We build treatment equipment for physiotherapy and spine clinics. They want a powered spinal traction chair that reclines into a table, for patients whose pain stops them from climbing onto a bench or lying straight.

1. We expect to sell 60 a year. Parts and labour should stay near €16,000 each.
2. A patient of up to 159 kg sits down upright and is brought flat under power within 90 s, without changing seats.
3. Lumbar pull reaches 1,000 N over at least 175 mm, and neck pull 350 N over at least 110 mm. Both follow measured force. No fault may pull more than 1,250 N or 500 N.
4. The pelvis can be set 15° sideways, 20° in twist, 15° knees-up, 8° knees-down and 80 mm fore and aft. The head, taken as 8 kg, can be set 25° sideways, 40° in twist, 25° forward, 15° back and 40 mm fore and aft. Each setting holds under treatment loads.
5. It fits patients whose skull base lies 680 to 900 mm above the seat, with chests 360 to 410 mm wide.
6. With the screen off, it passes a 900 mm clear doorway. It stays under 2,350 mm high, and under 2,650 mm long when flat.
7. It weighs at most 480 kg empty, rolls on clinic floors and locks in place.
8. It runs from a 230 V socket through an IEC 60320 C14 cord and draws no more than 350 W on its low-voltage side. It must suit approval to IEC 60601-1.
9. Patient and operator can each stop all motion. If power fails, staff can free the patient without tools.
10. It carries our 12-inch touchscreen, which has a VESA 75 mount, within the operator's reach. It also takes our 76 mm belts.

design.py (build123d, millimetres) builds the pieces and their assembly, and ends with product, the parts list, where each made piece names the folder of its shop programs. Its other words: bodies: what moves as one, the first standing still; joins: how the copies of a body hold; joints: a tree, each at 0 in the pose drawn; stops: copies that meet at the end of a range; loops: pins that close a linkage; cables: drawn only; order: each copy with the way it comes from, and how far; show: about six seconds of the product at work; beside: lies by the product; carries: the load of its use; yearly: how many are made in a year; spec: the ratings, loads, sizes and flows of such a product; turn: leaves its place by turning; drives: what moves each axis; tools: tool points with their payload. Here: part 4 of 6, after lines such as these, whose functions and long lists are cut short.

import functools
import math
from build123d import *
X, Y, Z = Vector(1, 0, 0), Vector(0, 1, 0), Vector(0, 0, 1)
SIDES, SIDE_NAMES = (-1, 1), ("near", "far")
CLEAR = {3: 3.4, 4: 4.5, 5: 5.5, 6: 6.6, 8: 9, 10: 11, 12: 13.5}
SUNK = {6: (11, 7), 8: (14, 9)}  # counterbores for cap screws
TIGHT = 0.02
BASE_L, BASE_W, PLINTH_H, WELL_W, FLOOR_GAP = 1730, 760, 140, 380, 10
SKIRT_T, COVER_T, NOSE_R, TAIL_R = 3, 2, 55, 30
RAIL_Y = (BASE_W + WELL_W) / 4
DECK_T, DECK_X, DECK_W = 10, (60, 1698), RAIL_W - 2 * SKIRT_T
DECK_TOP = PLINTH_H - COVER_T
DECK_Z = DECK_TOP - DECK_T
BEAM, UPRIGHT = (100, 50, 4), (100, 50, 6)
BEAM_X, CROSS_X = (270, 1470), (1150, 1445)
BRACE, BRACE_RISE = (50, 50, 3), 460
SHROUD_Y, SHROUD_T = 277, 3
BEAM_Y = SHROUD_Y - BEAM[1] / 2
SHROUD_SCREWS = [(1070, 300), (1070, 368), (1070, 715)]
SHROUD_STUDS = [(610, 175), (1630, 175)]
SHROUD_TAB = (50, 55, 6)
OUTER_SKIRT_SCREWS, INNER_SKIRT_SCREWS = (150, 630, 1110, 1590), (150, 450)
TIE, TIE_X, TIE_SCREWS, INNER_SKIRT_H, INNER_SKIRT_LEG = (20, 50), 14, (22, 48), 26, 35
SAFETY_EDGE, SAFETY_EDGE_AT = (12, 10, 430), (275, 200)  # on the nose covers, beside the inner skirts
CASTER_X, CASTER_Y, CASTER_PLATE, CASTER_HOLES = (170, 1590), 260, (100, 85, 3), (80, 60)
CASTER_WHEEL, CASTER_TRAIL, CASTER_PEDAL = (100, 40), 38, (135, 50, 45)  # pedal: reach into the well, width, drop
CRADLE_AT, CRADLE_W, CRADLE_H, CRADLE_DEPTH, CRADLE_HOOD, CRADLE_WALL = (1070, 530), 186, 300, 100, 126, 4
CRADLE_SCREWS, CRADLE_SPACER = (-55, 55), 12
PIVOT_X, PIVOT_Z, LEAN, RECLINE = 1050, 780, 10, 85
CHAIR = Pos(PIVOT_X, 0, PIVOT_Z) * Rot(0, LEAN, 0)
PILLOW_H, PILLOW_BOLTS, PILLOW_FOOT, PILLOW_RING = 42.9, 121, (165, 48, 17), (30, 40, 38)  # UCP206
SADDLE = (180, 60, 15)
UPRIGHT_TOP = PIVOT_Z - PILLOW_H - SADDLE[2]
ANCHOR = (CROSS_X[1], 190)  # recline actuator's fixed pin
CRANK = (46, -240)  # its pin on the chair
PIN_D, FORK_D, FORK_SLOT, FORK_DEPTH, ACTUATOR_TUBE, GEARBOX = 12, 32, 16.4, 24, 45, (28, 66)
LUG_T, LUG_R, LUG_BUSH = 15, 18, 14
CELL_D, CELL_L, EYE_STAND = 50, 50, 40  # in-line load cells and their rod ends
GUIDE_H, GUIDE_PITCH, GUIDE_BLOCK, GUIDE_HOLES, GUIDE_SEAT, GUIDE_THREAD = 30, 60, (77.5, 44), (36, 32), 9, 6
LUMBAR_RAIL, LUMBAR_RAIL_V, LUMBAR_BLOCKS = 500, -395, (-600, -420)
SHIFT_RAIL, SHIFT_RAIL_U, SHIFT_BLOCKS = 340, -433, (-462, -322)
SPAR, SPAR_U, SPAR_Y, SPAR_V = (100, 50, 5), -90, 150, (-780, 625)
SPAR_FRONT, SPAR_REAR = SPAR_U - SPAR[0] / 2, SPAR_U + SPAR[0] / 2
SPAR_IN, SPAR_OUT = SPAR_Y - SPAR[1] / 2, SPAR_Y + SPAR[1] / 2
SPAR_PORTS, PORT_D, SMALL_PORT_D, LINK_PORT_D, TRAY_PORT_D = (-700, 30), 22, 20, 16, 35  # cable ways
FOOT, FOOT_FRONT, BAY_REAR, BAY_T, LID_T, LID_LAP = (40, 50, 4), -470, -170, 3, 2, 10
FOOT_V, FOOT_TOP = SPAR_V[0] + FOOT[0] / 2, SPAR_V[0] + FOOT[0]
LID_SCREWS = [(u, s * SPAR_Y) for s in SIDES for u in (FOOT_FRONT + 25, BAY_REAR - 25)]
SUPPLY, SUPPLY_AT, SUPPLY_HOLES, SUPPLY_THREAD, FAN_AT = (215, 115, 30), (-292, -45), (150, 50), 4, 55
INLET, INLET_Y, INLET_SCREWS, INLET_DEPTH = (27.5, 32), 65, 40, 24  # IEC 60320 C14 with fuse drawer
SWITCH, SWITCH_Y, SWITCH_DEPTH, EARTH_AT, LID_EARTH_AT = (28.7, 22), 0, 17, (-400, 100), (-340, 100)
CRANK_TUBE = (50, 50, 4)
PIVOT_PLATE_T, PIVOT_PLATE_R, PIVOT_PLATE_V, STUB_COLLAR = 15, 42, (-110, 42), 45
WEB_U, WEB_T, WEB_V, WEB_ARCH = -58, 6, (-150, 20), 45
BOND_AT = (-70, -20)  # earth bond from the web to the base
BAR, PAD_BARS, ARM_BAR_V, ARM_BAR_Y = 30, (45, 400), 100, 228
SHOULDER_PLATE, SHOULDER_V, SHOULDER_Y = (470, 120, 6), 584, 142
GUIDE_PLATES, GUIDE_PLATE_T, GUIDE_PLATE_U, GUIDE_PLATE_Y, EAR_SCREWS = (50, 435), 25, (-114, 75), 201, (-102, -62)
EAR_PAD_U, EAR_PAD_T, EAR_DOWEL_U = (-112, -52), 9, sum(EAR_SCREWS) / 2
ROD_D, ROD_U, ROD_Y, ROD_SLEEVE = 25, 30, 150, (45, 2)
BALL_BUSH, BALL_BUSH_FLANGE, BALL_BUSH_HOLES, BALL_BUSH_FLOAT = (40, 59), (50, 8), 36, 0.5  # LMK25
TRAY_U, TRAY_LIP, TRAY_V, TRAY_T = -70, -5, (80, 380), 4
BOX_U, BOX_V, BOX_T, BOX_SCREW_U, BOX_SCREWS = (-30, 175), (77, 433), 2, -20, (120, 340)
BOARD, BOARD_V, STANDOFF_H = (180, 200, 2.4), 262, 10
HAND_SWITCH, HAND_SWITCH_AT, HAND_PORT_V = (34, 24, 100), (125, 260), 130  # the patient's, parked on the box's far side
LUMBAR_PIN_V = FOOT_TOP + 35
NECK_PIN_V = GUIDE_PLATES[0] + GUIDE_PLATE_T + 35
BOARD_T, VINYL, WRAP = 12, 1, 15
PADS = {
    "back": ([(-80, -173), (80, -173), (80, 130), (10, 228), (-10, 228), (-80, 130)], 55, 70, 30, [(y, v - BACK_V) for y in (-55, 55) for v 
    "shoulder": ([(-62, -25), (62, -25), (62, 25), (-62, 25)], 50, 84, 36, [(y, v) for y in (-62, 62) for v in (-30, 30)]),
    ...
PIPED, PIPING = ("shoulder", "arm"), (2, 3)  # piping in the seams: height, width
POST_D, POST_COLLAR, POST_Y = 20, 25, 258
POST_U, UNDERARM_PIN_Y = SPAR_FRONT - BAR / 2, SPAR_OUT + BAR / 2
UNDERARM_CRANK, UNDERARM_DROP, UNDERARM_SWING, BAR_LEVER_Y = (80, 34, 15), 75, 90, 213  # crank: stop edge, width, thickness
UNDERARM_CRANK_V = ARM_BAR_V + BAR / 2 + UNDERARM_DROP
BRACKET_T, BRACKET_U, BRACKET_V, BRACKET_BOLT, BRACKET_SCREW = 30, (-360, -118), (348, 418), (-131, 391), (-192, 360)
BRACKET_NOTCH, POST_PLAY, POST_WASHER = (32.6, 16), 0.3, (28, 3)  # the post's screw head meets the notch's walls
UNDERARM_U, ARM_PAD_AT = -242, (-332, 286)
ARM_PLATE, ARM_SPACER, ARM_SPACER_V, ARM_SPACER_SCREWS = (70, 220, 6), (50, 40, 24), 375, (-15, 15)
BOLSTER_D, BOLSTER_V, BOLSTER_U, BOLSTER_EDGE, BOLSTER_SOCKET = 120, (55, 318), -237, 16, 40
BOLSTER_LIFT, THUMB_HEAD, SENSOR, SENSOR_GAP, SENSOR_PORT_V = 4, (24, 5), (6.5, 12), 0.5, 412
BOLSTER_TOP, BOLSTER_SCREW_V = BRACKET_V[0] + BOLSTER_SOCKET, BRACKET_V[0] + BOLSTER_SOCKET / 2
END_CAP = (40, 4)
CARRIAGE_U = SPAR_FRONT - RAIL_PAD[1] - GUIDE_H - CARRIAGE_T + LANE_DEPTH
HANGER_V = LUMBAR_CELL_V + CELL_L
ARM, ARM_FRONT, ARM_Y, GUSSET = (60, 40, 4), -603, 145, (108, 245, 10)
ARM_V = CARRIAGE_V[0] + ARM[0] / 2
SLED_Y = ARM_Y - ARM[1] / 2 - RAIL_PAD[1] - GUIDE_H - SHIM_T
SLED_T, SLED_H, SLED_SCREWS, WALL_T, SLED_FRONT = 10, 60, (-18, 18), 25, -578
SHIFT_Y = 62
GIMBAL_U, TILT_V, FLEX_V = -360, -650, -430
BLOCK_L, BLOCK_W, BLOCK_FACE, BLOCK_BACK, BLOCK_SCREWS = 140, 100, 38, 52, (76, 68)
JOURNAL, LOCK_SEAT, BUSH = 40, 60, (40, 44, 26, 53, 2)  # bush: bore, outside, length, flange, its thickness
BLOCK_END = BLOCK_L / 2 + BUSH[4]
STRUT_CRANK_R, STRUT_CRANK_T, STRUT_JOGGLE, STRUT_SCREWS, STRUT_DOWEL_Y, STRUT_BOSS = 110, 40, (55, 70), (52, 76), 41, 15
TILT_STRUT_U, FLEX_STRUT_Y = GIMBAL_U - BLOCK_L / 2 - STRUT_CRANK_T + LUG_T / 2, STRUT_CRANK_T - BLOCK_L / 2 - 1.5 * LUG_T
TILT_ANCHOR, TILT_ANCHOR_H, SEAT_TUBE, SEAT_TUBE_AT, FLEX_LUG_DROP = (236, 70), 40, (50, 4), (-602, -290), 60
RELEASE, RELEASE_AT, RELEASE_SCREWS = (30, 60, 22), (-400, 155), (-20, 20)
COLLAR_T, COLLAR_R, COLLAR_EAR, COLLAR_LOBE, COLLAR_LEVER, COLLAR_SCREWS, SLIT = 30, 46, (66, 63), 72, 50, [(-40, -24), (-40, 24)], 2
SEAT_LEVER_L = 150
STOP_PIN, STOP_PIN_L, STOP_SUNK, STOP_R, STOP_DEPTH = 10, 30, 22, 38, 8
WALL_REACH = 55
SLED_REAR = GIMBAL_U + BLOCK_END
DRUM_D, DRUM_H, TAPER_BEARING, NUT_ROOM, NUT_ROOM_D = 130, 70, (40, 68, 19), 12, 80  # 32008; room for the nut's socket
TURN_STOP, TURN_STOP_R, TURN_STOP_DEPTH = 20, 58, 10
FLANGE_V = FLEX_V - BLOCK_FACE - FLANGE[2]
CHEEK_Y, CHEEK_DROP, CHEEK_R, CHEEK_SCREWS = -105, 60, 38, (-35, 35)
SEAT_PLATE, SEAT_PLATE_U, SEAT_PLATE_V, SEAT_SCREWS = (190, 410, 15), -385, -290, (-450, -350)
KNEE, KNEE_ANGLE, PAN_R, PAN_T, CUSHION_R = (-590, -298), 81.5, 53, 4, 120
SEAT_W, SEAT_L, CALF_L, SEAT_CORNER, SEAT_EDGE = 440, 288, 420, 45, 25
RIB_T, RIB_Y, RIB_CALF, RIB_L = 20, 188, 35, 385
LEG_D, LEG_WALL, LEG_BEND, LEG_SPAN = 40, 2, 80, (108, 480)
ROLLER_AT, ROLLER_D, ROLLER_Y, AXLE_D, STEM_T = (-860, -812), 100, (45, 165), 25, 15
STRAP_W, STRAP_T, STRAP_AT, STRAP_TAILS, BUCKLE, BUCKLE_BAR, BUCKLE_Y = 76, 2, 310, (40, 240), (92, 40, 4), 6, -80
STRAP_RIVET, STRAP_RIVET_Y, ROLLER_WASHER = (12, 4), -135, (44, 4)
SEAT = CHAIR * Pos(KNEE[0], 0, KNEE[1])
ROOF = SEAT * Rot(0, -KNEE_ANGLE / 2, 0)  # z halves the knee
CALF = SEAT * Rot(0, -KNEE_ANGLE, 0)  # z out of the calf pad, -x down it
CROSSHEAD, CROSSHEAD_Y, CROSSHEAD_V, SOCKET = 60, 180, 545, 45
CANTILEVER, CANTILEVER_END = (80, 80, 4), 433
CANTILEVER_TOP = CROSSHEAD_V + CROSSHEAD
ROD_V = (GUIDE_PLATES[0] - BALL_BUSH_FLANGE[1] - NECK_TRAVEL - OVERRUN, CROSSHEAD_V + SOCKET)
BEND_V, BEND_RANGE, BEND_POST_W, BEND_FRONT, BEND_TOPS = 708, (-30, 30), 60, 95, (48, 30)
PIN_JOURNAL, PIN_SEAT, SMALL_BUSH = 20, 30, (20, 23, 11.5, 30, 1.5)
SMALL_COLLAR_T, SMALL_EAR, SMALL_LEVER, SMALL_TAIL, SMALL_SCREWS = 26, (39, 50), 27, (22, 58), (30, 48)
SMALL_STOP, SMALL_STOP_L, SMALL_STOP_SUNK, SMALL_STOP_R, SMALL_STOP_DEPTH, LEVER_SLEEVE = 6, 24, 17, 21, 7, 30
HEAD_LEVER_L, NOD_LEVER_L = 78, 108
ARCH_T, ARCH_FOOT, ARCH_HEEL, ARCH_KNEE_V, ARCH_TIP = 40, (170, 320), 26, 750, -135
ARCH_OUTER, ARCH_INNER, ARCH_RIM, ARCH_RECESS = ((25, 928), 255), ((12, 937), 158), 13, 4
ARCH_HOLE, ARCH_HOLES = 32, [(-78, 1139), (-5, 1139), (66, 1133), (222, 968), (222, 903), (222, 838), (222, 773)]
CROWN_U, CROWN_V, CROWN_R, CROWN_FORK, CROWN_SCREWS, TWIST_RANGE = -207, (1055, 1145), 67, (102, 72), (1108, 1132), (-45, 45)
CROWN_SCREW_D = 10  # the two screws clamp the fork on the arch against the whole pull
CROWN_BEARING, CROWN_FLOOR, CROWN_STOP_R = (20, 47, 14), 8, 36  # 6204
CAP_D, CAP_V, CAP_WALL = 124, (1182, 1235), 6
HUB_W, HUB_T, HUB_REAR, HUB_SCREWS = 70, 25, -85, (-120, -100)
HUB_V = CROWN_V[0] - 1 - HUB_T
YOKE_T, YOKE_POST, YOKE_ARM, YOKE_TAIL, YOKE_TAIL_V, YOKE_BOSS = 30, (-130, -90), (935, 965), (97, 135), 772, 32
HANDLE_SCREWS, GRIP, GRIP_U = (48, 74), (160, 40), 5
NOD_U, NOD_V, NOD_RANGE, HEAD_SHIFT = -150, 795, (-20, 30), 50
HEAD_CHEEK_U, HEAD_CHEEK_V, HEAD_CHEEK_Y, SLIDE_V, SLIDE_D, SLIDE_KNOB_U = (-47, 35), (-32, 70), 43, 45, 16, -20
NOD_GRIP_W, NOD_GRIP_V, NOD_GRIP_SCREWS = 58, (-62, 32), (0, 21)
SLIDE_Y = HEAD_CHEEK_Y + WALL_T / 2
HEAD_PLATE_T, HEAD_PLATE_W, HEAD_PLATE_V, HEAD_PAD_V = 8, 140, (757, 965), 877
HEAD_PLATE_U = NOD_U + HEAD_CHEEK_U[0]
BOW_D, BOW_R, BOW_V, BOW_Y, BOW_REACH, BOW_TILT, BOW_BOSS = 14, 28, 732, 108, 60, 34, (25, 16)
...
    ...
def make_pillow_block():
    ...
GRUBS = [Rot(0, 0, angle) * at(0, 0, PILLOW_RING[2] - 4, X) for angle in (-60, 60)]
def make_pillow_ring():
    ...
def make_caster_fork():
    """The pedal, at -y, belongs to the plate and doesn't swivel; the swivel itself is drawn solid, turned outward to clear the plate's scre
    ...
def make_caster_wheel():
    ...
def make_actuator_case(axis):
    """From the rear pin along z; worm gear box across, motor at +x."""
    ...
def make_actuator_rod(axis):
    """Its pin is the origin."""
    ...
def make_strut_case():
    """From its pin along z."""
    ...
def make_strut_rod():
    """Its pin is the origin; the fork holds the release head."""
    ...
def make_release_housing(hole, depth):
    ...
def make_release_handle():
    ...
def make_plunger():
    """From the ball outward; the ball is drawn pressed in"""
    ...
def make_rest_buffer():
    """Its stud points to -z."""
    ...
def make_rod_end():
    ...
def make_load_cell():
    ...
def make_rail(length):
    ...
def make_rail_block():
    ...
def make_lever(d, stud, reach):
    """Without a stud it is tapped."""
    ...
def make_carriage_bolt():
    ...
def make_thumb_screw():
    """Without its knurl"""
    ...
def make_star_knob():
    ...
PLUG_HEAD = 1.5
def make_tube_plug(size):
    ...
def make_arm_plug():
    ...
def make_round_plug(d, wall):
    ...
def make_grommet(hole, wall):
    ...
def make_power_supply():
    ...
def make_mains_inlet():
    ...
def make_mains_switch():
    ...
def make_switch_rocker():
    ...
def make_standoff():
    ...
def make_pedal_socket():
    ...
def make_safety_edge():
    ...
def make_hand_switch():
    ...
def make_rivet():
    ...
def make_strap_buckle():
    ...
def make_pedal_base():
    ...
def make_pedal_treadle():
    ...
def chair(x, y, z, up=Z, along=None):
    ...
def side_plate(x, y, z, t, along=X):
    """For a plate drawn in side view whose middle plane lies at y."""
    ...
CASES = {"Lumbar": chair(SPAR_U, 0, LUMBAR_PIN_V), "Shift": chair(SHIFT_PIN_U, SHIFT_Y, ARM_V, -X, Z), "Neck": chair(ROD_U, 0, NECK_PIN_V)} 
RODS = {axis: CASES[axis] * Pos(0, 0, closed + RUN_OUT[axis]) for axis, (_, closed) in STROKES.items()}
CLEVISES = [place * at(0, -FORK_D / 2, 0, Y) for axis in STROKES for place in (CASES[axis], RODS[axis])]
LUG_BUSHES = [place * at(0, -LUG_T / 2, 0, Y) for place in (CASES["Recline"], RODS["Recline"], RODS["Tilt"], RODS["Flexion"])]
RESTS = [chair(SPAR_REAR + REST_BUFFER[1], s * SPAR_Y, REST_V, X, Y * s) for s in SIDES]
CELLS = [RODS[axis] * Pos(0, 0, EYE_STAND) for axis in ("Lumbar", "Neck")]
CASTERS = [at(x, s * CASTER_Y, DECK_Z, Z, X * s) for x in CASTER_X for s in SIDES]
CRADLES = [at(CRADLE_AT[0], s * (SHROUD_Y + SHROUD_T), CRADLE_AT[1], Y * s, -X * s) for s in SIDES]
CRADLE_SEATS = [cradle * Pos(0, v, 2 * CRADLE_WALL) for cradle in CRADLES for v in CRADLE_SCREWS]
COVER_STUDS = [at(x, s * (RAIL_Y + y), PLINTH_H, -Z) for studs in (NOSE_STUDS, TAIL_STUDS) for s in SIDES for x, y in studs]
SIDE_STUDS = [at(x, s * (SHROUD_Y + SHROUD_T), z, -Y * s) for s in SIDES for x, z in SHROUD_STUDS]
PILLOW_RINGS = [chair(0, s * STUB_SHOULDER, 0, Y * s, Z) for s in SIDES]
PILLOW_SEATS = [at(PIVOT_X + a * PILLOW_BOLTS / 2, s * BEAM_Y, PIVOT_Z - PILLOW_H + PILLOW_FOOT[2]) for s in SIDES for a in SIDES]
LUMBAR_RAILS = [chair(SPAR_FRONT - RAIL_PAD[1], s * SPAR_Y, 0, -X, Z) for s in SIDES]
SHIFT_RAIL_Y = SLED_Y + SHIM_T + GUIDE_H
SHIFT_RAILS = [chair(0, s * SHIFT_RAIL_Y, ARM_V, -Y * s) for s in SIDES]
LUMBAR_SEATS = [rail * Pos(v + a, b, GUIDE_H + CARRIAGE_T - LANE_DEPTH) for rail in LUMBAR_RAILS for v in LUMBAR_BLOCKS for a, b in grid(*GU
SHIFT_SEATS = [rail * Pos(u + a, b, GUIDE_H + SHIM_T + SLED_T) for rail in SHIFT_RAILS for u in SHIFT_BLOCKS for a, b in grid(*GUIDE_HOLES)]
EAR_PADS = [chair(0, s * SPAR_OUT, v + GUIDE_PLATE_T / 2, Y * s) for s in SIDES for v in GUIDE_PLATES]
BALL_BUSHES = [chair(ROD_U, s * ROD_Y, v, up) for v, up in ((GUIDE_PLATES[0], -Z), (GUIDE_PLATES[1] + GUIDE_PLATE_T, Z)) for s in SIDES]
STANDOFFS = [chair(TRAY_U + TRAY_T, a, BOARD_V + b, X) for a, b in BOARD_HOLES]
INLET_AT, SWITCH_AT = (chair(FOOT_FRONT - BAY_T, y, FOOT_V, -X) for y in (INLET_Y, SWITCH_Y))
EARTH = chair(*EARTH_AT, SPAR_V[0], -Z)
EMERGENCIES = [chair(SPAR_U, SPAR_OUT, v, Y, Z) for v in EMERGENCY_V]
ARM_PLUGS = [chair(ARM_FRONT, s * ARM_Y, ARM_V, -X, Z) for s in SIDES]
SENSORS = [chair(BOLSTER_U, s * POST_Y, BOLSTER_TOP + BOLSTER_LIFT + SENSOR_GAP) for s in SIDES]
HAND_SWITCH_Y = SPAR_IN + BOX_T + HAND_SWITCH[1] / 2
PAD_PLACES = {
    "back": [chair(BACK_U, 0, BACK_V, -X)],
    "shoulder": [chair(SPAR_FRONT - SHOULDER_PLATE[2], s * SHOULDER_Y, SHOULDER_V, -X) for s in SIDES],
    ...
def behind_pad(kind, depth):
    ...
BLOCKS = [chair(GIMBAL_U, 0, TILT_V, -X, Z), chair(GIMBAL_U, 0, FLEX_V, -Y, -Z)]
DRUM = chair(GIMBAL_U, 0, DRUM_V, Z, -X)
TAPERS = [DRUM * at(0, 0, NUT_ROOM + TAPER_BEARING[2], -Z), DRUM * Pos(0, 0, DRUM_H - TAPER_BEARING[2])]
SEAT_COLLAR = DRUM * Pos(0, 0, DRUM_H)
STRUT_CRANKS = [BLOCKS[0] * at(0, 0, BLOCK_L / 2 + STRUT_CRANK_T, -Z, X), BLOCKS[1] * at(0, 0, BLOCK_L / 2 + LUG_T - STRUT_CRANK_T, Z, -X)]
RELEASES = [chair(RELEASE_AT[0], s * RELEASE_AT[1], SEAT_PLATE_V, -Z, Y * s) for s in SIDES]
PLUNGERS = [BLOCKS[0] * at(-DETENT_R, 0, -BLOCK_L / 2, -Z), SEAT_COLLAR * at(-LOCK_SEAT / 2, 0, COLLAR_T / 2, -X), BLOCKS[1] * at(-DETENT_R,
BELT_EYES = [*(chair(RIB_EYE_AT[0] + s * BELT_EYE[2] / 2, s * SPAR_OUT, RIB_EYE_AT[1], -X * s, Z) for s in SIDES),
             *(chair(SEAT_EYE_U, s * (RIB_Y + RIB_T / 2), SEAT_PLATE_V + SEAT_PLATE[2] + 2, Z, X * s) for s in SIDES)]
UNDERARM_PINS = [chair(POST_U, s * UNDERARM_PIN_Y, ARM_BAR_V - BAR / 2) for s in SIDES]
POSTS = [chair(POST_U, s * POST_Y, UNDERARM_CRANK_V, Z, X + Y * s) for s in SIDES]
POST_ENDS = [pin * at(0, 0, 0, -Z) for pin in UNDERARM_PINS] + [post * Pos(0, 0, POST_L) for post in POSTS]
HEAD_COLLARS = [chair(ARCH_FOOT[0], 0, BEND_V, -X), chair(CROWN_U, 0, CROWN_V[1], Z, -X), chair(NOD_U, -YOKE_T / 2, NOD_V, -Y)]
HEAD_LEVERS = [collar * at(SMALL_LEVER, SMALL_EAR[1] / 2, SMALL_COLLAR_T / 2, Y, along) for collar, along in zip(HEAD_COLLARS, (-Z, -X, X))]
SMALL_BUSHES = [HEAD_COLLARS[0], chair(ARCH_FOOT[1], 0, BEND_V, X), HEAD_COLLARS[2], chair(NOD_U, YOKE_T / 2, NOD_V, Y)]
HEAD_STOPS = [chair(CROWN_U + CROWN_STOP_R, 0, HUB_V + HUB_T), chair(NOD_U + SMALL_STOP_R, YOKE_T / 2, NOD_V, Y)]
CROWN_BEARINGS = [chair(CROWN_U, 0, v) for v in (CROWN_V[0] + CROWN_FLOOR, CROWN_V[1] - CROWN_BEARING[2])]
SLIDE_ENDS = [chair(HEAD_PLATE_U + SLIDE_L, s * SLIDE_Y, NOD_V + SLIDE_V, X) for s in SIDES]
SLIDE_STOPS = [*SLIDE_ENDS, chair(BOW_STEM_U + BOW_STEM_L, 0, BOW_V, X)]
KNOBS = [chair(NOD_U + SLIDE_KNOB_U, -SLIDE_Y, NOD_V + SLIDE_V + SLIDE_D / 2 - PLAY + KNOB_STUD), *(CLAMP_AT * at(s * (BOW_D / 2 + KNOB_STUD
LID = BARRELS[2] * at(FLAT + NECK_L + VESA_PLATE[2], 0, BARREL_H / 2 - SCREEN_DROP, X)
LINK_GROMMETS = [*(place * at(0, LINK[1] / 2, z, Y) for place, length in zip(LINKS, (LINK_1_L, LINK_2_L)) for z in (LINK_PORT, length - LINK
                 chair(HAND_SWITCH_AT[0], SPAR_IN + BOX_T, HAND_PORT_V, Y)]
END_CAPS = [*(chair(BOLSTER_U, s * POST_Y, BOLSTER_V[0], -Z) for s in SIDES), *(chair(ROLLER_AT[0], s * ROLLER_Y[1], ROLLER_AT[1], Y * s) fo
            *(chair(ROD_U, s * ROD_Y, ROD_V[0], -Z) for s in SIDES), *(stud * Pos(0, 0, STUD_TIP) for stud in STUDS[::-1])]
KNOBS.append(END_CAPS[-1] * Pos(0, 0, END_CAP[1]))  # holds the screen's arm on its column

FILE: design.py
CAP, BUTTON, FLUSH = "ISO4762", "ISO7380", "ISO10642"
SCREWS = {  # standard, thread, length, places; all but earth studs and tapping screws get medium threadlocker
    "Caster screw": (CAP, 8, 12, [caster * at(a, b, -CASTER_PLATE[2], -Z) for caster in CASTERS for a, b in grid(*CASTER_HOLES)]),
    "Outer skirt screw": (BUTTON, 5, 12, [at(x, s * BASE_W / 2, DECK_Z + DECK_T / 2, Y * s) for s in SIDES for x in OUTER_SKIRT_SCREWS]),
    "Inner skirt screw": (BUTTON, 5, 12, [at(x, s * WELL_W / 2, DECK_Z + DECK_T / 2, -Y * s) for s in SIDES for x in INNER_SKIRT_SCREWS]),
    "Tie screw": (CAP, 8, 16, [at(TIE_X, s * (WELL_W / 2 + SKIRT_T), z, Y * s) for s in SIDES for z in TIE_SCREWS]),
    "Shroud screw": (BUTTON, 6, 10, [at(x, s * (SHROUD_Y + SHROUD_T), z, Y * s) for s in SIDES for x, z in SHROUD_SCREWS]),
    "Cradle screw": (BUTTON, 6, 20, [seat * Pos(0, 0, 2) for seat in CRADLE_SEATS]),
    "Pillow block screw": (CAP, 12, 35, [seat * Pos(0, 0, 2.5) for seat in PILLOW_SEATS]),
    "Supply screw": (CAP, 4, 6, [chair(SUPPLY_AT[0] + a, SUPPLY_AT[1] + b, SPAR_V[0], -Z) for a, b in grid(*SUPPLY_HOLES)]),
    "Inlet screw": (FLUSH, 3, 6, [INLET_AT * Pos(s * INLET_SCREWS / 2, 0, 3) for s in SIDES]),
    "Earth stud": (CAP, 5, 16, [EARTH]),
    "Lid earth stud": (BUTTON, 5, 12, [chair(*LID_EARTH_AT, FOOT_TOP + LID_T)]),
    "Bond screw": (BUTTON, 6, 10, [chair(WEB_U + WEB_T, *BOND_AT, X), at(CRADLE_AT[0], UPRIGHT[1] / 2 - BEAM_Y, CRADLE_AT[1] + CRADLE_SCREWS[1], Y)]),
    "Bay lid screw": (BUTTON, 4, 6, [chair(u, y, FOOT_TOP + LID_T) for u, y in LID_SCREWS]),
    "Lumbar rail screw": (CAP, 5, 16, [rail * Pos(LUMBAR_RAIL_V + v, 0, GUIDE_SEAT) for rail in LUMBAR_RAILS for v in rail_holes(LUMBAR_RAIL)]),
    "Lumbar block screw": (CAP, 5, 16, [seat * Pos(0, 0, 1) for seat in LUMBAR_SEATS]),
    "Shift rail screw": (CAP, 5, 16, [rail * Pos(SHIFT_RAIL_U + u, 0, GUIDE_SEAT) for rail in SHIFT_RAILS for u in rail_holes(SHIFT_RAIL)]),
    "Shift block screw": (CAP, 5, 16, SHIFT_SEATS),
    "Lumbar cell screw": (CAP, 12, 35, [CELLS[0] * Pos(0, 0, CELL_L + LUG_T)]),
    "Neck cell screw": (CAP, 12, 80, [CELLS[1] * Pos(0, 0, CELL_L + CROSSHEAD)]),
    "Sled screw": (CAP, 8, 25, [chair(u + WALL_T / 2, s * SLED_Y, ARM_V + v, Y * s) for s in SIDES for u in (SLED_FRONT, SLED_REAR) for v in SLED_SCREWS]),
    "Tilt shaft screw": (CAP, 10, 55, [chair(u + WALL_T / 2, 0, TILT_V + WALL_REACH) for u in (SLED_FRONT, SLED_REAR)]),
    "Flexion shaft screw": (CAP, 10, 55, [chair(GIMBAL_U + WALL_REACH, y + WALL_T / 2, FLEX_V, X) for y in (CHEEK_Y - WALL_T, BLOCK_END)]),
    "Drum screw": (CAP, 8, 110, [BLOCKS[0] * at(-BLOCK_BACK, b, a, -X) for a, b in grid(*BLOCK_SCREWS)]),
    "Flange screw": (CAP, 8, 100, [BLOCKS[1] * at(-BLOCK_BACK, b, a, -X) for a, b in grid(*BLOCK_SCREWS)]),
    "Seat collar screw": (CAP, 8, 35, [SEAT_COLLAR * Pos(x, y, COLLAR_T - SUNK[8][1]) for x, y in COLLAR_SCREWS]),
    "Strut crank screw": (CAP, 8, 30, [block * Pos(x, y, BLOCK_L / 2 + LUG_T) for block in BLOCKS for x, y in grid(*STRUT_SCREWS)]),
    "Tilt anchor screw": (CAP, 6, 55, [chair(TILT_STRUT_U, s * (SLED_Y - SLED_T / 2), TILT_V + TILT_ANCHOR_H) for s in SIDES]),
    "Release screw": (CAP, 5, 25, [chair(u, y, SEAT_PLATE_V + SEAT_PLATE[2]) for u, y in RELEASE_HOLES]),
    "Seat cheek screw": (CAP, 10, 35, [chair(u, y, SEAT_PLATE_V + SEAT_PLATE[2]) for u, y in CHEEK_HOLES]),
    "Seat rib screw": (CAP, 8, 30, [chair(u, y, SEAT_PLATE_V, -Z) for u, y in RIB_HOLES]),
    "End cap screw": (BUTTON, 8, 16, [cap * Pos(0, 0, END_CAP[1]) for cap in END_CAPS[:-1]]),
    "Back pad screw": (CAP, 6, 40, behind_pad("back", BAR)),
    "Shoulder pad screw": (CAP, 6, 16, behind_pad("shoulder", SHOULDER_PLATE[2])),
    "Head pad screw": (CAP, 6, 20, behind_pad("head", HEAD_PLATE_T)),
    "Arm pad screw": (CAP, 6, 16, behind_pad("arm", ARM_PLATE[2])),
    "Arm spacer screw": (CAP, 8, 50, [chair(ARM_PAD_AT[0] + u, s * (POST_Y - BRACKET_T / 2), ARM_SPACER_V, -Y * s) for s in SIDES for u in ARM_SPACER_SCREWS]),
    "Underarm pad screw": (CAP, 6, 80, behind_pad("underarm", BRACKET_V[1] - BRACKET_V[0])),
    "Post screw": (CAP, 6, 20, [post * at(POST_COLLAR / 2, 0, POST_SCREW_Z, X) for post in POSTS]),
    "Post end screw": (BUTTON, 8, 16, [end * Pos(0, 0, POST_WASHER[1]) for end in POST_ENDS]),
    "Bracket screw": (BUTTON, 6, 12, [chair(BRACKET_SCREW[0], s * (POST_Y + BRACKET_T / 2), BRACKET_SCREW[1], Y * s) for s in SIDES]),
    "Arm plug screw": (BUTTON, 8, 12, [plug * Pos(0, 0, PLUG_HEAD) for plug in ARM_PLUGS]),
    "Guide plate screw": (CAP, 8, 25, [chair(u, s * GUIDE_PLATE_Y, v + GUIDE_PLATE_T / 2, Y * s) for v in GUIDE_PLATES for s in SIDES for u in EAR_SCREWS]),

    "Ball bush screw": (CAP, 5, 20, [bush * Pos(a, b, BALL_BUSH_FLANGE[1]) for bush in BALL_BUSHES for a, b in grid(BALL_BUSH_HOLES, BALL_BUSH_HOLES)]),
    "Neck lug screw": (CAP, 6, 35, [chair(ROD_U + u, 0, GUIDE_PLATES[0], -Z) for u in NECK_LUG_SCREWS]),
    "Board screw": (CAP, 3, 8, [place * Pos(0, 0, STANDOFF_H + BOARD[2]) for place in STANDOFFS]),
    "Box screw": (BUTTON, 4, 6, [chair(BOX_SCREW_U, s * (SPAR_IN + BOX_T), v, Y * s) for s in SIDES for v in BOX_SCREWS]),
    "Emergency lever screw": (CAP, 5, 30, [housing * Pos(0, y, RELEASE[2]) for housing in EMERGENCIES for y in RELEASE_SCREWS]),
    "Guide rod screw": (CAP, 8, 30, [chair(ROD_U, s * ROD_Y, CANTILEVER_TOP) for s in SIDES]),
    "Bend shaft screw": (CAP, 6, 35, [chair(u + WALL_T / 2, -BEND_POST_W / 2, BEND_V, -Y) for u in (BEND_FRONT, BEND_REAR)]),
    "Head collar screw": (CAP, 6, 30, [collar * Pos(0, y, SMALL_COLLAR_T - SUNK[6][1]) for collar in HEAD_COLLARS for y in SMALL_SCREWS]),
    "Crown screw": (CAP, CROWN_SCREW_D, 70, [chair(ARCH_TIP + 15, -CROWN_FORK[1] / 2, v, -Y) for v in CROWN_SCREWS]),
    "Crown cap screw": (BUTTON, 8, 16, [chair(CROWN_U, 0, CAP_V[1])]),
    "Spindle screw": (CAP, 6, 40, [chair(CROWN_U, -HUB_W / 2, HUB_V + HUB_T / 2, -Y)]),
    "Hub screw": (CAP, 8, 30, [chair(u, 0, HUB_V + HUB_T - SUNK[8][1]) for u in HUB_SCREWS]),
    "Handle screw": (CAP, 6, 80, [chair(u, 0, YOKE_ARM[0] - GRIP[1], -Z) for u in HANDLE_SCREWS]),
    "Nod shaft screw": (CAP, 6, 35, [chair(NOD_U, s * SLIDE_Y, NOD_V + HEAD_CHEEK_V[0], -Z) for s in SIDES]),
    "Nod grip screw": (CAP, 6, 70, [chair(NOD_U + HEAD_CHEEK_U[1] + NOD_GRIP_W, -SLIDE_Y, NOD_V + v, X) for v in NOD_GRIP_SCREWS]),
    "Slide stop screw": (CAP, 6, 12, [end * Pos(0, 0, 2) for end in SLIDE_STOPS]),
    "Slide rod screw": (FLUSH, 8, 20, [end * at(0, 0, -SLIDE_L - HEAD_PLATE_T, -Z) for end in SLIDE_ENDS]),
    "Bow socket screw": (FLUSH, 8, 20, [chair(HEAD_PLATE_U - HEAD_PLATE_T, s * BOW_SCREW_Y, BOW_V, -X) for s in SIDES]),
    "VESA screw": (CAP, 4, 16, [LID * at(a, b, -VESA_PLATE[2], -Z) for a, b in grid(VESA, VESA)]),
    "Screen lid screw": ("TAPPING", 4.2, 16, [LID * at(x, y, 0, -Z) for x, y in SCREEN_SCREWS]),
}


def each(piece, places):
    return [place * piece for place in places]


def screws(name):
    return each(make_screw(*SCREWS[name][:3]), SCREWS[name][3])


def both(piece, place):
    """The near and the far copy; place is a function of the side."""
    return [place(s) * piece for s in SIDES]


if __name__ == "__main__":
    assembly = Compound(children=[
        *each(make_deck(), [at(0, -RAIL_Y, DECK_TOP, -Z), at(0, RAIL_Y, DECK_Z)]),  # Deck
        *both(make_base_beam(), lambda s: at(BEAM_X[0], s * BEAM_Y, DECK_Z - BEAM[0] / 2, X, Z)),  # Base beam
        *each(make_cross_beam(), [at(x, BEAM[1] / 2 - BEAM_Y, DECK_Z - BEAM[0] / 2, Y, Z) for x in CROSS_X]),  # Cross beam
        *both(make_upright(), lambda s: at(PIVOT_X, s * BEAM_Y, DECK_TOP)),  # Upright
        *both(make_brace(), lambda s: at(PIVOT_X + BEAM[0] / 2, s * BEAM_Y, DECK_TOP + BRACE_RISE, X - Z, X + Z)),  # Brace
        *both(make_saddle(), lambda s: at(PIVOT_X, s * (SHROUD_Y - SADDLE[1] / 2), UPRIGHT_TOP, Z, X * s)),  # Saddle
        side_plate(ANCHOR[0], 0, ANCHOR[1], LUG_T) * make_anchor_lug(),  # Anchor lug-1
        *each(make_rest_arm(), RESTS),  # Rest arm
        *each(make_rest_buffer(), [rest * at(0, 0, 0, -Z) for rest in RESTS]),  # Rest buffer
        *each(make_shroud_tab(), [side_plate(x, s * (SHROUD_Y - SHROUD_TAB[2] / 2), DECK_TOP, SHROUD_TAB[2]) for s in SIDES for x, _ in SHROUD_STUDS]),  # Shroud tab
        at(*SOCKET_AT, DECK_Z, X) * make_socket_tab(),  # Socket tab-1
        at(*SCREEN_SOCKET, X) * make_screen_tab(),  # Screen tab-1
        at(*SCREEN_SOCKET, -X) * make_pedal_socket(),  # Screen socket-1
        *both(make_safety_edge(), lambda s: at(SAFETY_EDGE_AT[0], s * SAFETY_EDGE_AT[1], PLINTH_H)),  # Safety edge
        *both(make_pedal_socket(), lambda s: at(SOCKET_AT[0] + SHROUD_TAB[2], SOCKET_AT[1] + s * SOCKET_Y, DECK_Z + SOCKET_H, X)),  # Pedal socket
        *each(make_caster_fork(), CASTERS),  # Caster fork
        *each(make_caster_wheel(), [caster * at(0, CASTER_TRAIL, CASTER_WHEEL[0] / 2 - DECK_Z, X) for caster in CASTERS]),  # Caster wheel
        *both(make_outer_skirt(), lambda s: side_plate(0, s * (BASE_W - SKIRT_T) / 2, 0, SKIRT_T)),  # Outer skirt
        *both(make_inner_skirt(), lambda s: side_plate(0, s * (WELL_W + SKIRT_T) / 2, 0, SKIRT_T)),  # Inner skirt
        at(TIE_X, 0, FLOOR_GAP + TIE[1] / 2, -Y) * make_front_tie(),  # Front tie-1
        Pos(0, -RAIL_Y, 0) * make_nose_cover(-1),  # Near nose cover-1
        Pos(0, RAIL_Y, 0) * make_nose_cover(1),  # Far nose cover-1
        Pos(0, -RAIL_Y, 0) * make_tail_cover(-1),  # Near tail cover-1
        Pos(0, RAIL_Y, 0) * make_tail_cover(1),  # Far tail cover-1
        *both(make_shroud(), lambda s: side_plate(0, s * (SHROUD_Y + SHROUD_T / 2), 0, SHROUD_T)),  # Shroud
        *each(plain_ring(0, STUD_HOLE, 20), COVER_STUDS + SIDE_STUDS),  # Cover stud
        *each(make_nut(5, 8, 4.7), [p * Pos(0, 0, COVER_T + DECK_T) for p in COVER_STUDS] + [p * Pos(0, 0, SHROUD_T + SHROUD_TAB[2]) for p in SIDE_STUDS]),  # Cover nut
        *each(make_cradle(), CRADLES),  # Cradle
        *each(plain_ring(6.4, CRADLE_SPACER, 2 * CRADLE_WALL), [seat * at(0, 0, 0, -Z) for seat in CRADLE_SEATS]),  # Cradle spacer
        *each(plain_ring(CLEAR[6], 22, 2, 0.1), CRADLE_SEATS),  # Cradle washer
        *both(make_pillow_block(), lambda s: at(PIVOT_X, s * BEAM_Y, PIVOT_Z)),  # Pillow block
        *each(make_pillow_ring(), PILLOW_RINGS),  # Pillow block ring
        *each(make_set_screw(), [ring * grub * Pos(0, 0, (PILLOW_RING[0] - TIGHT) / 2 + 6) for ring in PILLOW_RINGS for grub in GRUBS]),  # Ring set screw
        *each(plain_ring(13, 24, 2.5, 0.1), PILLOW_SEATS),  # Pillow block washer
        *each(make_pedal_base(), [Pos(*p, 0) for p in PEDAL_AT]),  # Pedal
        *each(make_pedal_treadle(), [Pos(*p, 16) for p in PEDAL_AT]),  # Pedal treadle
        CASES["Recline"] * make_actuator_case("Recline"),  # Recline actuator-1
        RODS["Recline"] * make_actuator_rod("Recline"),  # Recline actuator rod-1
        CASES["Lumbar"] * make_actuator_case("Lumbar"),  # Lumbar actuator-1
        RODS["Lumbar"] * make_actuator_rod("Lumbar"),  # Lumbar actuator rod-1
        CASES["Shift"] * make_actuator_case("Shift"),  # Shift actuator-1
        RODS["Shift"] * make_actuator_rod("Shift"),  # Shift actuator rod-1
        CASES["Neck"] * make_actuator_case("Neck"),  # Neck actuator-1
        RODS["Neck"] * make_actuator_rod("Neck"),  # Neck actuator rod-1
        CASES["Tilt"] * make_strut_case(),  # Tilt strut-1
        RODS["Tilt"] * make_strut_rod(),  # Tilt strut rod-1
        CASES["Flexion"] * make_strut_case(),  # Flexion strut-1
        RODS["Flexion"] * make_strut_rod(),  # Flexion strut rod-1
        *each(plain_ring(PIN_D, LUG_BUSH, LUG_T), LUG_BUSHES),  # Lug bush
        *each(make_clevis_pin(), CLEVISES),  # Clevis pin
        *each(make_clip(), [p * Pos(0, 0, CLIP_Z + 0.1) for p in CLEVISES]),  # Clevis clip
        *each(make_rod_end(), [RODS[axis] for axis in ("Lumbar", "Shift", "Neck")]),  # Rod end
        CELLS[0] * make_load_cell(),  # Lumbar load cell-1
        CELLS[1] * make_load_cell(),  # Neck load cell-1
        chair(SPAR_U, -SPAR_Y, 0) * make_spar(-1),  # Near spar-1
        chair(SPAR_U, SPAR_Y, 0) * make_spar(1),  # Far spar-1
        *each(make_rail_pad(LUMBAR_RAIL), [rail * Pos(LUMBAR_RAIL_V, 0, 0) for rail in LUMBAR_RAILS]),  # Lumbar rail pad
        *each(make_ear_pad(), EAR_PADS),  # Ear pad
        *each(make_ear_shim(), [pad * Pos(0, 0, EAR_PAD_T) for pad in EAR_PADS]),  # Ear shim
        *each(make_dowel(SMALL_STOP, SMALL_STOP_L), [pad * at(EAR_DOWEL_U, 0, GUIDE_PLATE_Y - SPAR_OUT, -Z) for pad in EAR_PADS]),  # Guide plate dowel
        *each(make_belt_eye(), BELT_EYES),  # Belt eye
        *each(make_tube_plug(SPAR), [chair(SPAR_U, s * SPAR_Y, v, Z * end) for s in SIDES for end, v in zip(SIDES, SPAR_V)]),  # Spar plug
        *each(make_grommet(PORT_D, SPAR[2]), [chair(SPAR_U, s * SPAR_IN, v, -Y * s) for s in SIDES for v in SPAR_PORTS]),  # Spar grommet
        *both(make_grommet(TRAY_PORT_D, TRAY_T), lambda s: chair(TRAY_U + TRAY_T, s * TRAY_PORT[0], TRAY_PORT[1], X)),  # Tray grommet
        *each(make_grommet(SMALL_PORT_D, BAY_T), [chair(BAY_REAR, INLET_Y, FOOT_V, X), LID * at(*SCREEN_PORT, 0, -Z)]),  # Small grommet
        *each(make_grommet(LINK_PORT_D, LINK[2]), LINK_GROMMETS),  # Link grommet
        *both(make_foot_tube(), lambda s: chair(FOOT_FRONT, s * SPAR_Y, FOOT_V, X, Z)),  # Foot tube
        chair(SPAR_U, -SPAR_IN, FOOT_V, Y, Z) * make_foot_cross_tube(),  # Foot cross tube-1
        chair(FOOT_FRONT - BAY_T, 0, FOOT_V, X) * make_inlet_plate(),  # Inlet plate-1
        chair(BAY_REAR - BAY_T, 0, FOOT_V, X) * make_bay_wall(),  # Bay wall-1
        chair(0, 0, SPAR_V[0]) * make_bay_floor(),  # Bay floor-1
        chair(0, 0, FOOT_TOP) * make_bay_lid(),  # Bay lid-1
        chair(*SUPPLY_AT, SPAR_V[0] + BAY_T) * make_power_supply(),  # Power supply-1
        INLET_AT * make_mains_inlet(),  # Mains inlet-1
        SWITCH_AT * make_mains_switch(),  # Mains switch-1
        SWITCH_AT * make_switch_rocker(),  # Mains switch rocker-1
        *each(make_nut(5, 8, 4.7), [chair(*EARTH_AT, SPAR_V[0] + BAY_T), chair(*LID_EARTH_AT, FOOT_TOP, -Z)]),  # Earth nut
        chair(SPAR_REAR + CRANK_TUBE[0] / 2, -SPAR_OUT, CRANK[1], Y) * make_crank_tube(),  # Crank tube-1
        *both(make_tube_plug(CRANK_TUBE), lambda s: chair(SPAR_REAR + CRANK_TUBE[0] / 2, s * SPAR_OUT, CRANK[1], Y * s)),  # Crank plug
        CHAIR * side_plate(CRANK[0], 0, CRANK[1], LUG_T, -Z) * make_crank_lug(),  # Crank lug-1
        CHAIR * side_plate(SPAR_U, 0, LUMBAR_PIN_V, LUG_T) * make_lumbar_lug(),  # Lumbar lug-1
        *both(make_pivot_plate(), lambda s: CHAIR * side_plate(0, s * (SPAR_OUT + PIVOT_PLATE_T / 2), 0, PIVOT_PLATE_T)),  # Pivot plate
        *both(make_pivot_stub(), lambda s: chair(0, s * SPAR_OUT, 0, Y * s)),  # Pivot stub
        chair(WEB_U, 0, 0, X) * make_frame_web(),  # Frame web-1
        *each(make_pad_bar(), [chair(POST_U, 0, v, Y) for v in PAD_BARS]),  # Pad bar
        chair(POST_U, 0, ARM_BAR_V, Y) * make_underarm_bar(),  # Underarm bar-1
        chair(SPAR_FRONT - SHOULDER_PLATE[2], 0, SHOULDER_V, X) * make_shoulder_plate(),  # Shoulder plate-1
        chair(TRAY_U, 0, TRAY_MID, X) * make_controller_tray(),  # Controller tray-1
        *each(make_standoff(), STANDOFFS),  # Standoff
        chair(TRAY_U + TRAY_T + STANDOFF_H, 0, BOARD_V, X) * make_controller_board(),  # Controller board-1
        chair(BOX_U[1], 0, BOX_MID, -X) * make_rear_box(),  # Rear box-1
        *each(make_box_end(), [chair(BOX_U[1] - BOX_T, 0, v) for v in (BOX_V[0], BOX_V[1] - BOX_T)]),  # Box end
        *each(make_release_housing(CLEAR[5], RELEASE[2]), EMERGENCIES),  # Emergency lever
        *each(make_release_handle(), EMERGENCIES),  # Emergency lever handle
        chair(HAND_SWITCH_AT[0], HAND_SWITCH_Y, HAND_SWITCH_AT[1]) * make_hand_switch(),  # Hand switch-1
        chair(0, 0, GUIDE_PLATES[0]) * make_lower_guide_plate(),  # Lower guide plate-1
        chair(0, 0, GUIDE_PLATES[1]) * make_upper_guide_plate(),  # Upper guide plate-1
        *each(make_ball_bush(), BALL_BUSHES),  # Ball bush
        *both(make_rod_sleeve(), lambda s: chair(ROD_U, s * ROD_Y, GUIDE_PLATES[0] + GUIDE_PLATE_T)),  # Rod sleeve
        CHAIR * side_plate(ROD_U, 0, NECK_PIN_V, LUG_T) * make_neck_lug(),  # Neck lug-1
        *each(make_pad_board("back"), PAD_PLACES["back"]),  # Back pad board
        *each(make_pad_foam("back"), PAD_PLACES["back"]),  # Back pad foam
        *each(make_pad_cover("back"), PAD_PLACES["back"]),  # Back pad cover
        *each(make_pad_board("shoulder"), PAD_PLACES["shoulder"]),  # Shoulder pad board
        *each(make_pad_foam("shoulder"), PAD_PLACES["shoulder"]),  # Shoulder pad foam
        *each(make_pad_cover("shoulder"), PAD_PLACES["shoulder"]),  # Shoulder pad cover
        *each(make_pad_piping("shoulder"), PAD_PLACES["shoulder"]),  # Shoulder pad piping
        *each(make_pad_board("head"), PAD_PLACES["head"]),  # Head pad board
        *each(make_pad_foam("head"), PAD_PLACES["head"]),  # Head pad foam
        *each(make_pad_cover("head"), PAD_PLACES["head"]),  # Head pad cover
        *each(make_pad_board("arm"), PAD_PLACES["arm"]),  # Arm pad board
        *each(make_pad_foam("arm"), PAD_PLACES["arm"]),  # Arm pad foam
        *each(make_pad_cover("arm"), PAD_PLACES["arm"]),  # Arm pad cover
        *each(make_pad_piping("arm"), PAD_PLACES["arm"]),  # Arm pad piping
        *each(make_pad_board("underarm"), PAD_PLACES["underarm"]),  # Underarm pad board
        *each(make_pad_foam("underarm"), PAD_PLACES["underarm"]),  # Underarm pad foam
        *each(make_pad_cover("underarm"), PAD_PLACES["underarm"]),  # Underarm pad cover
        *each(make_tee_nut(), [pad * Pos(x, y, BOARD_T) for kind in PADS for pad in PAD_PLACES[kind] for x, y in PADS[kind][4]]),  # Tee nut
        *each(make_arm_pad_plate(), [pad * Pos(0, 0, -ARM_PLATE[2]) for pad in PAD_PLACES["arm"]]),  # Arm pad plate
        *both(make_arm_pad_spacer(), lambda s: chair(ARM_PAD_AT[0], s * (POST_Y + BRACKET_T / 2), ARM_SPACER_V, Y * s)),  # Arm pad spacer
        *each(make_underarm_pin(), UNDERARM_PINS),  # Underarm pin
        *both(make_underarm_crank(), lambda s: chair(POST_U, s * UNDERARM_PIN_Y, UNDERARM_CRANK_V, Z, X * s)),  # Underarm crank
        *each(make_underarm_post(), POSTS),  # Underarm post
        *each(plain_ring(CLEAR[8], *POST_WASHER, 0.1), POST_ENDS),  # Post washer
        *both(make_lever(10, BAR, HEAD_LEVER_L), lambda s: chair(POST_U + BAR / 2, s * BAR_LEVER_Y, ARM_BAR_V, X, Y * s + Z)),  # Bar lever
        *both(make_underarm_bracket(), lambda s: CHAIR * side_plate(0, s * POST_Y, 0, BRACKET_T)),  # Underarm bracket
        *both(make_carriage_bolt(), lambda s: chair(BRACKET_BOLT[0], s * (POST_Y - BRACKET_T / 2), BRACKET_BOLT[1], -Y * s)),  # Bracket bolt
        *both(make_lever(8, 0, HEAD_LEVER_L), lambda s: chair(BRACKET_BOLT[0], s * (POST_Y + BRACKET_T / 2), BRACKET_BOLT[1], Y * s, -Z)),  # Bracket lever
        *both(make_bolster_rod(), lambda s: chair(BOLSTER_U, s * POST_Y, BOLSTER_V[0], Z, Y)),  # Bolster rod
        *both(make_thumb_screw(), lambda s: chair(BOLSTER_U, s * (POST_Y + BRACKET_T / 2), BOLSTER_SCREW_V, Y * s)),  # Bolster screw
        *each(plain_ring(0, *SENSOR), SENSORS),  # Bolster sensor
        *both(make_bolster_foam(), lambda s: chair(BOLSTER_U, s * POST_Y, BOLSTER_V[0])),  # Bolster foam
        *both(make_bolster_sleeve(), lambda s: chair(BOLSTER_U, s * POST_Y, sum(BOLSTER_V) / 2, -X)),  # Bolster sleeve
        *each(make_end_cap(), END_CAPS),  # End cap
        *each(make_star_knob(), KNOBS),  # Star knob
        *each(make_rail(LUMBAR_RAIL), [rail * Pos(LUMBAR_RAIL_V, 0, 0) for rail in LUMBAR_RAILS]),  # Lumbar rail
        *each(make_rail_block(), [rail * Pos(v, 0, 0) for rail in LUMBAR_RAILS for v in LUMBAR_BLOCKS]),  # Lumbar rail block
        chair(CARRIAGE_U, 0, 0, X) * make_carriage_plate(),  # Carriage plate-1
        *both(make_carriage_arm(), lambda s: chair(ARM_FRONT, s * ARM_Y, ARM_V, X, Z * s)),  # Carriage arm
        *each(make_arm_plug(), ARM_PLUGS),  # Arm plug
        *both(make_carriage_gusset(), lambda s: CHAIR * side_plate(CARRIAGE_U, s * SPAR_Y, ARM_V + ARM[0] / 2, GUSSET[2])),  # Carriage gusset
        chair(SPAR_U, 0, HANGER_V) * make_cell_hanger(),  # Cell hanger-1
        CHAIR * side_plate(SHIFT_PIN_U, SHIFT_Y, ARM_V, LUG_T) * make_shift_bracket(),  # Shift bracket-1
        *both(make_rail_pad(SHIFT_RAIL), lambda s: chair(SHIFT_RAIL_U, s * SHIFT_RAIL_Y, ARM_V, -Y * s, X * s)),  # Shift rail pad
        *each(make_rail(SHIFT_RAIL), [rail * Pos(SHIFT_RAIL_U, 0, 0) for rail in SHIFT_RAILS]),  # Shift rail
        *each(make_rail_block(), [rail * Pos(u, 0, 0) for rail in SHIFT_RAILS for u in SHIFT_BLOCKS]),  # Shift rail block
        *each(plain_ring(5.3, 10, 1, 0.1), LUMBAR_SEATS),  # Rail block washer
        *each(make_sled_shim(), [rail * Pos(u, 0, GUIDE_H) for rail in SHIFT_RAILS for u in SHIFT_BLOCKS]),  # Sled shim
        *both(make_sled_side(), lambda s: CHAIR * side_plate(0, s * (SLED_Y - SLED_T / 2), ARM_V, SLED_T)),  # Sled side
        chair(SLED_FRONT + WALL_T, 0, TILT_V, -X) * make_sled_front_wall(),  # Sled front wall-1
        chair(SLED_REAR + WALL_T, 0, TILT_V, -X) * make_sled_rear_wall(),  # Sled rear wall-1
        chair(TILT_STRUT_U - LUG_T / 2, 0, TILT_V, X) * make_tilt_anchor(),  # Tilt anchor-1
        chair(SLED_FRONT, 0, TILT_V, X, Z) * make_tilt_shaft(),  # Tilt shaft-1
        *each(make_gimbal_block(), BLOCKS),  # Gimbal block
        *each(make_flanged_bush(BUSH), [block * at(0, 0, s * BLOCK_L / 2, Z * s) for block in BLOCKS for s in SIDES]),  # Gimbal bush

        *each(make_dowel(STOP_PIN, STOP_PIN_L), [block * at(0, -STOP_R, STOP_SUNK - BLOCK_L / 2, -Z) for block in BLOCKS]),  # Gimbal stop pin
        *each(make_strut_crank(), STRUT_CRANKS),  # Strut crank
        *each(make_dowel(STOP_PIN, STOP_PIN_L), [block * at(0, s * STRUT_DOWEL_Y, BLOCK_L / 2 + LUG_T, -Z) for block in BLOCKS for s in SIDES]),  # Crank dowel
        *each(make_release_housing(5, 12), RELEASES),  # Release lever
        *each(make_release_handle(), RELEASES),  # Release lever handle
        *each(make_plunger(), PLUNGERS),  # Centre switch
        SEAT_COLLAR * make_seat_lock_collar(),  # Seat lock collar-1
        SEAT_COLLAR * at(COLLAR_LEVER, COLLAR_EAR[1] / 2, COLLAR_T / 2, Y) * make_lever(12, COLLAR_EAR[1], SEAT_LEVER_L),  # Seat lock lever-1
        DRUM * make_rotation_drum(),  # Rotation drum-1
        *each(make_taper_ring(False), TAPERS),  # Taper bearing cup
        *each(make_taper_ring(True), TAPERS),  # Taper bearing cone
        DRUM * Pos(0, 0, NUT_ROOM - 9) * make_lock_nut(),  # Spindle lock nut-1
        DRUM * Pos(0, 0, NUT_ROOM - SPINDLE_THREAD) * make_seat_spindle(),  # Seat spindle-1
        chair(GIMBAL_U, 0, FLANGE_V) * make_spindle_flange(),  # Spindle flange-1
        chair(GIMBAL_U, TURN_STOP_R, FLANGE_V, -Z) * make_rotation_stop(),  # Rotation stop-1
        chair(GIMBAL_U, CHEEK_Y - WALL_T, FLEX_V, Y) * make_flexion_shaft(),  # Flexion shaft-1
        chair(GIMBAL_U, CHEEK_Y, FLEX_V, -Y) * make_near_seat_cheek(),  # Near seat cheek-1
        chair(GIMBAL_U, BLOCK_END + WALL_T, FLEX_V, -Y) * make_far_seat_cheek(),  # Far seat cheek-1
        chair(SEAT_PLATE_U, 0, SEAT_PLATE_V) * make_seat_plate(),  # Seat plate-1
        *both(make_seat_rib(), lambda s: SEAT * side_plate(0, s * RIB_Y, 0, RIB_T)),  # Seat rib
        chair(SEAT_TUBE_AT[0], RIB_T / 2 - RIB_Y, SEAT_TUBE_AT[1], Y) * make_seat_cross_tube(),  # Seat cross tube-1
        CHAIR * side_plate(SEAT_TUBE_AT[0], FLEX_STRUT_Y, SEAT_TUBE_AT[1], LUG_T) * make_flexion_lug(),  # Flexion lug-1
        ROOF * make_seat_pan(),  # Seat pan-1
        ROOF * make_seat_foam(),  # Seat foam-1
        CALF * make_seat_cover(),  # Seat cover-1
        *both(make_seat_piping(), lambda s: CALF * Pos(0, s * (SEAT_W + PIPING[0]) / 2, 0)),  # Seat piping
        CALF * Pos(0, 0, LEG_OUT) * make_leg_tube(),  # Leg tube-1
        *both(make_round_plug(LEG_D, LEG_WALL), lambda s: CALF * at(-LEG_SPAN[0], s * RIB_Y, LEG_OUT, X)),  # Leg plug
        CHAIR * side_plate(STEM_ROOT.X, 0, STEM_ROOT.Y, STEM_T, Vector(STEM.X, 0, STEM.Y)) * make_roller_stem(),  # Roller stem-1
        chair(ROLLER_AT[0], 0, ROLLER_AT[1], Y) * make_roller_axle(),  # Roller axle-1
        *both(make_foot_roller(), lambda s: chair(ROLLER_AT[0], s * ROLLER_Y[0], ROLLER_AT[1], Y * s)),  # Foot roller
        *both(plain_ring(AXLE_D, *ROLLER_WASHER), lambda s: chair(ROLLER_AT[0], s * ROLLER_Y[0], ROLLER_AT[1], -Y * s)),  # Roller washer
        CALF * at(-STRAP_AT, 0, 0, Z, Y) * make_calf_strap(SHORT_STRAP),  # Short calf strap-1
        CALF * at(-STRAP_AT, 0, 0, Z, -Y) * make_calf_strap(LONG_STRAP),  # Long calf strap-1
        CALF * Pos(-STRAP_AT, BUCKLE_Y, CUSHION_R + STRAP_T) * make_strap_buckle(),  # Strap buckle-1
        CALF * Pos(-STRAP_AT, STRAP_RIVET_Y, STRAP_TOP) * make_rivet(),  # Strap rivet-1
        *both(make_guide_rod(), lambda s: chair(ROD_U, s * ROD_Y, ROD_V[0])),  # Guide rod
        chair(ROD_U, 0, CANTILEVER_TOP, -Z, Y) * make_crosshead(),  # Crosshead-1
        chair(CANTILEVER_U, 0, CANTILEVER_TOP - CANTILEVER[1] / 2, X) * make_cantilever(),  # Cantilever-1
        chair(CANTILEVER_END, 0, CANTILEVER_TOP - CANTILEVER[1] / 2, X) * make_tube_plug(CANTILEVER),  # Cantilever plug-1
        CHAIR * side_plate(CANTILEVER_U, 0, CANTILEVER_TOP - CANTILEVER[1], GUSSET[2]) * make_cantilever_keel(),  # Cantilever keel-1
        chair(BEND_FRONT + WALL_T, 0, BEND_V, -X) * make_front_bend_post(),  # Front bend post-1
        chair(BEND_REAR + WALL_T, 0, BEND_V, -X) * make_rear_bend_post(),  # Rear bend post-1
        chair(BEND_FRONT, 0, BEND_V, X) * make_bend_shaft(),  # Bend shaft-1
        CHAIR * side_plate(0, 0, 0, ARCH_T) * make_arch(),  # Arch-1
        *each(make_round_plug(ARCH_HOLE + 3, 1.5), [chair(u, s * (ARCH_T / 2 - ARCH_RECESS), v, Y * s) for s in SIDES for u, v in ARCH_HOLES]),  # Arch plug
        *each(make_flanged_bush(SMALL_BUSH), SMALL_BUSHES),  # Head bush
        *each(make_head_lock_collar(), HEAD_COLLARS),  # Head lock collar
        *each(plain_ring(10.5, 18, LEVER_SLEEVE), HEAD_LEVERS[:2]),  # Lever sleeve
        *each(make_lever(10, LEVER_SLEEVE + SMALL_EAR[1], HEAD_LEVER_L), [p * Pos(0, 0, LEVER_SLEEVE) for p in HEAD_LEVERS[:2]]),  # Long lock lever
        HEAD_LEVERS[2] * make_lever(10, SMALL_EAR[1], NOD_LEVER_L),  # Nod lock lever-1
        chair(ARCH_FOOT[1] - STOP_SUNK, 0, BEND_V + SMALL_STOP_R, X) * make_dowel(STOP_PIN, STOP_PIN_L),  # Bend stop pin-1
        *each(make_dowel(SMALL_STOP, SMALL_STOP_L), [hole * Pos(0, 0, -SMALL_STOP_SUNK) for hole in HEAD_STOPS]),  # Head stop pin
        chair(CROWN_U, 0, CROWN_V[0]) * make_crown_housing(),  # Crown housing-1
        *each(plain_ring(28.8, *CROWN_BEARING[1:]), CROWN_BEARINGS),  # Crown bearing outer ring
        *each(plain_ring(CROWN_BEARING[0], 28.6, CROWN_BEARING[2]), CROWN_BEARINGS),  # Crown bearing inner ring
        CROWN_BEARINGS[0] * Pos(0, 0, CROWN_BEARING[2]) * make_crown_outer_spacer(),  # Crown outer spacer-1
        CROWN_BEARINGS[0] * Pos(0, 0, CROWN_BEARING[2]) * make_crown_inner_spacer(),  # Crown inner spacer-1
        chair(CROWN_U, 0, HUB_V + HUB_T) * make_crown_sleeve(),  # Crown sleeve-1
        chair(CROWN_U, 0, HUB_V, Z, Y) * make_crown_spindle(),  # Crown spindle-1
        chair(CROWN_U, 0, CAP_V[0]) * make_crown_cap(),  # Crown cap-1
        chair(CROWN_U, 0, HUB_V) * make_yoke_hub(),  # Yoke hub-1
        CHAIR * side_plate(0, 0, 0, YOKE_T) * make_yoke(),  # Yoke-1
        CHAIR * side_plate(0, 0, 0, YOKE_T) * make_yoke_handle(),  # Yoke handle-1
        CHAIR * side_plate(GRIP_U, 0, YOKE_ARM[0], YOKE_T) * make_yoke_grip(),  # Yoke grip-1
        chair(NOD_U, -NOD_END, NOD_V, Y, Z) * make_nod_shaft(),  # Nod shaft-1
        CHAIR * side_plate(NOD_U, -SLIDE_Y, NOD_V, WALL_T) * make_near_head_cheek(),  # Near head cheek-1
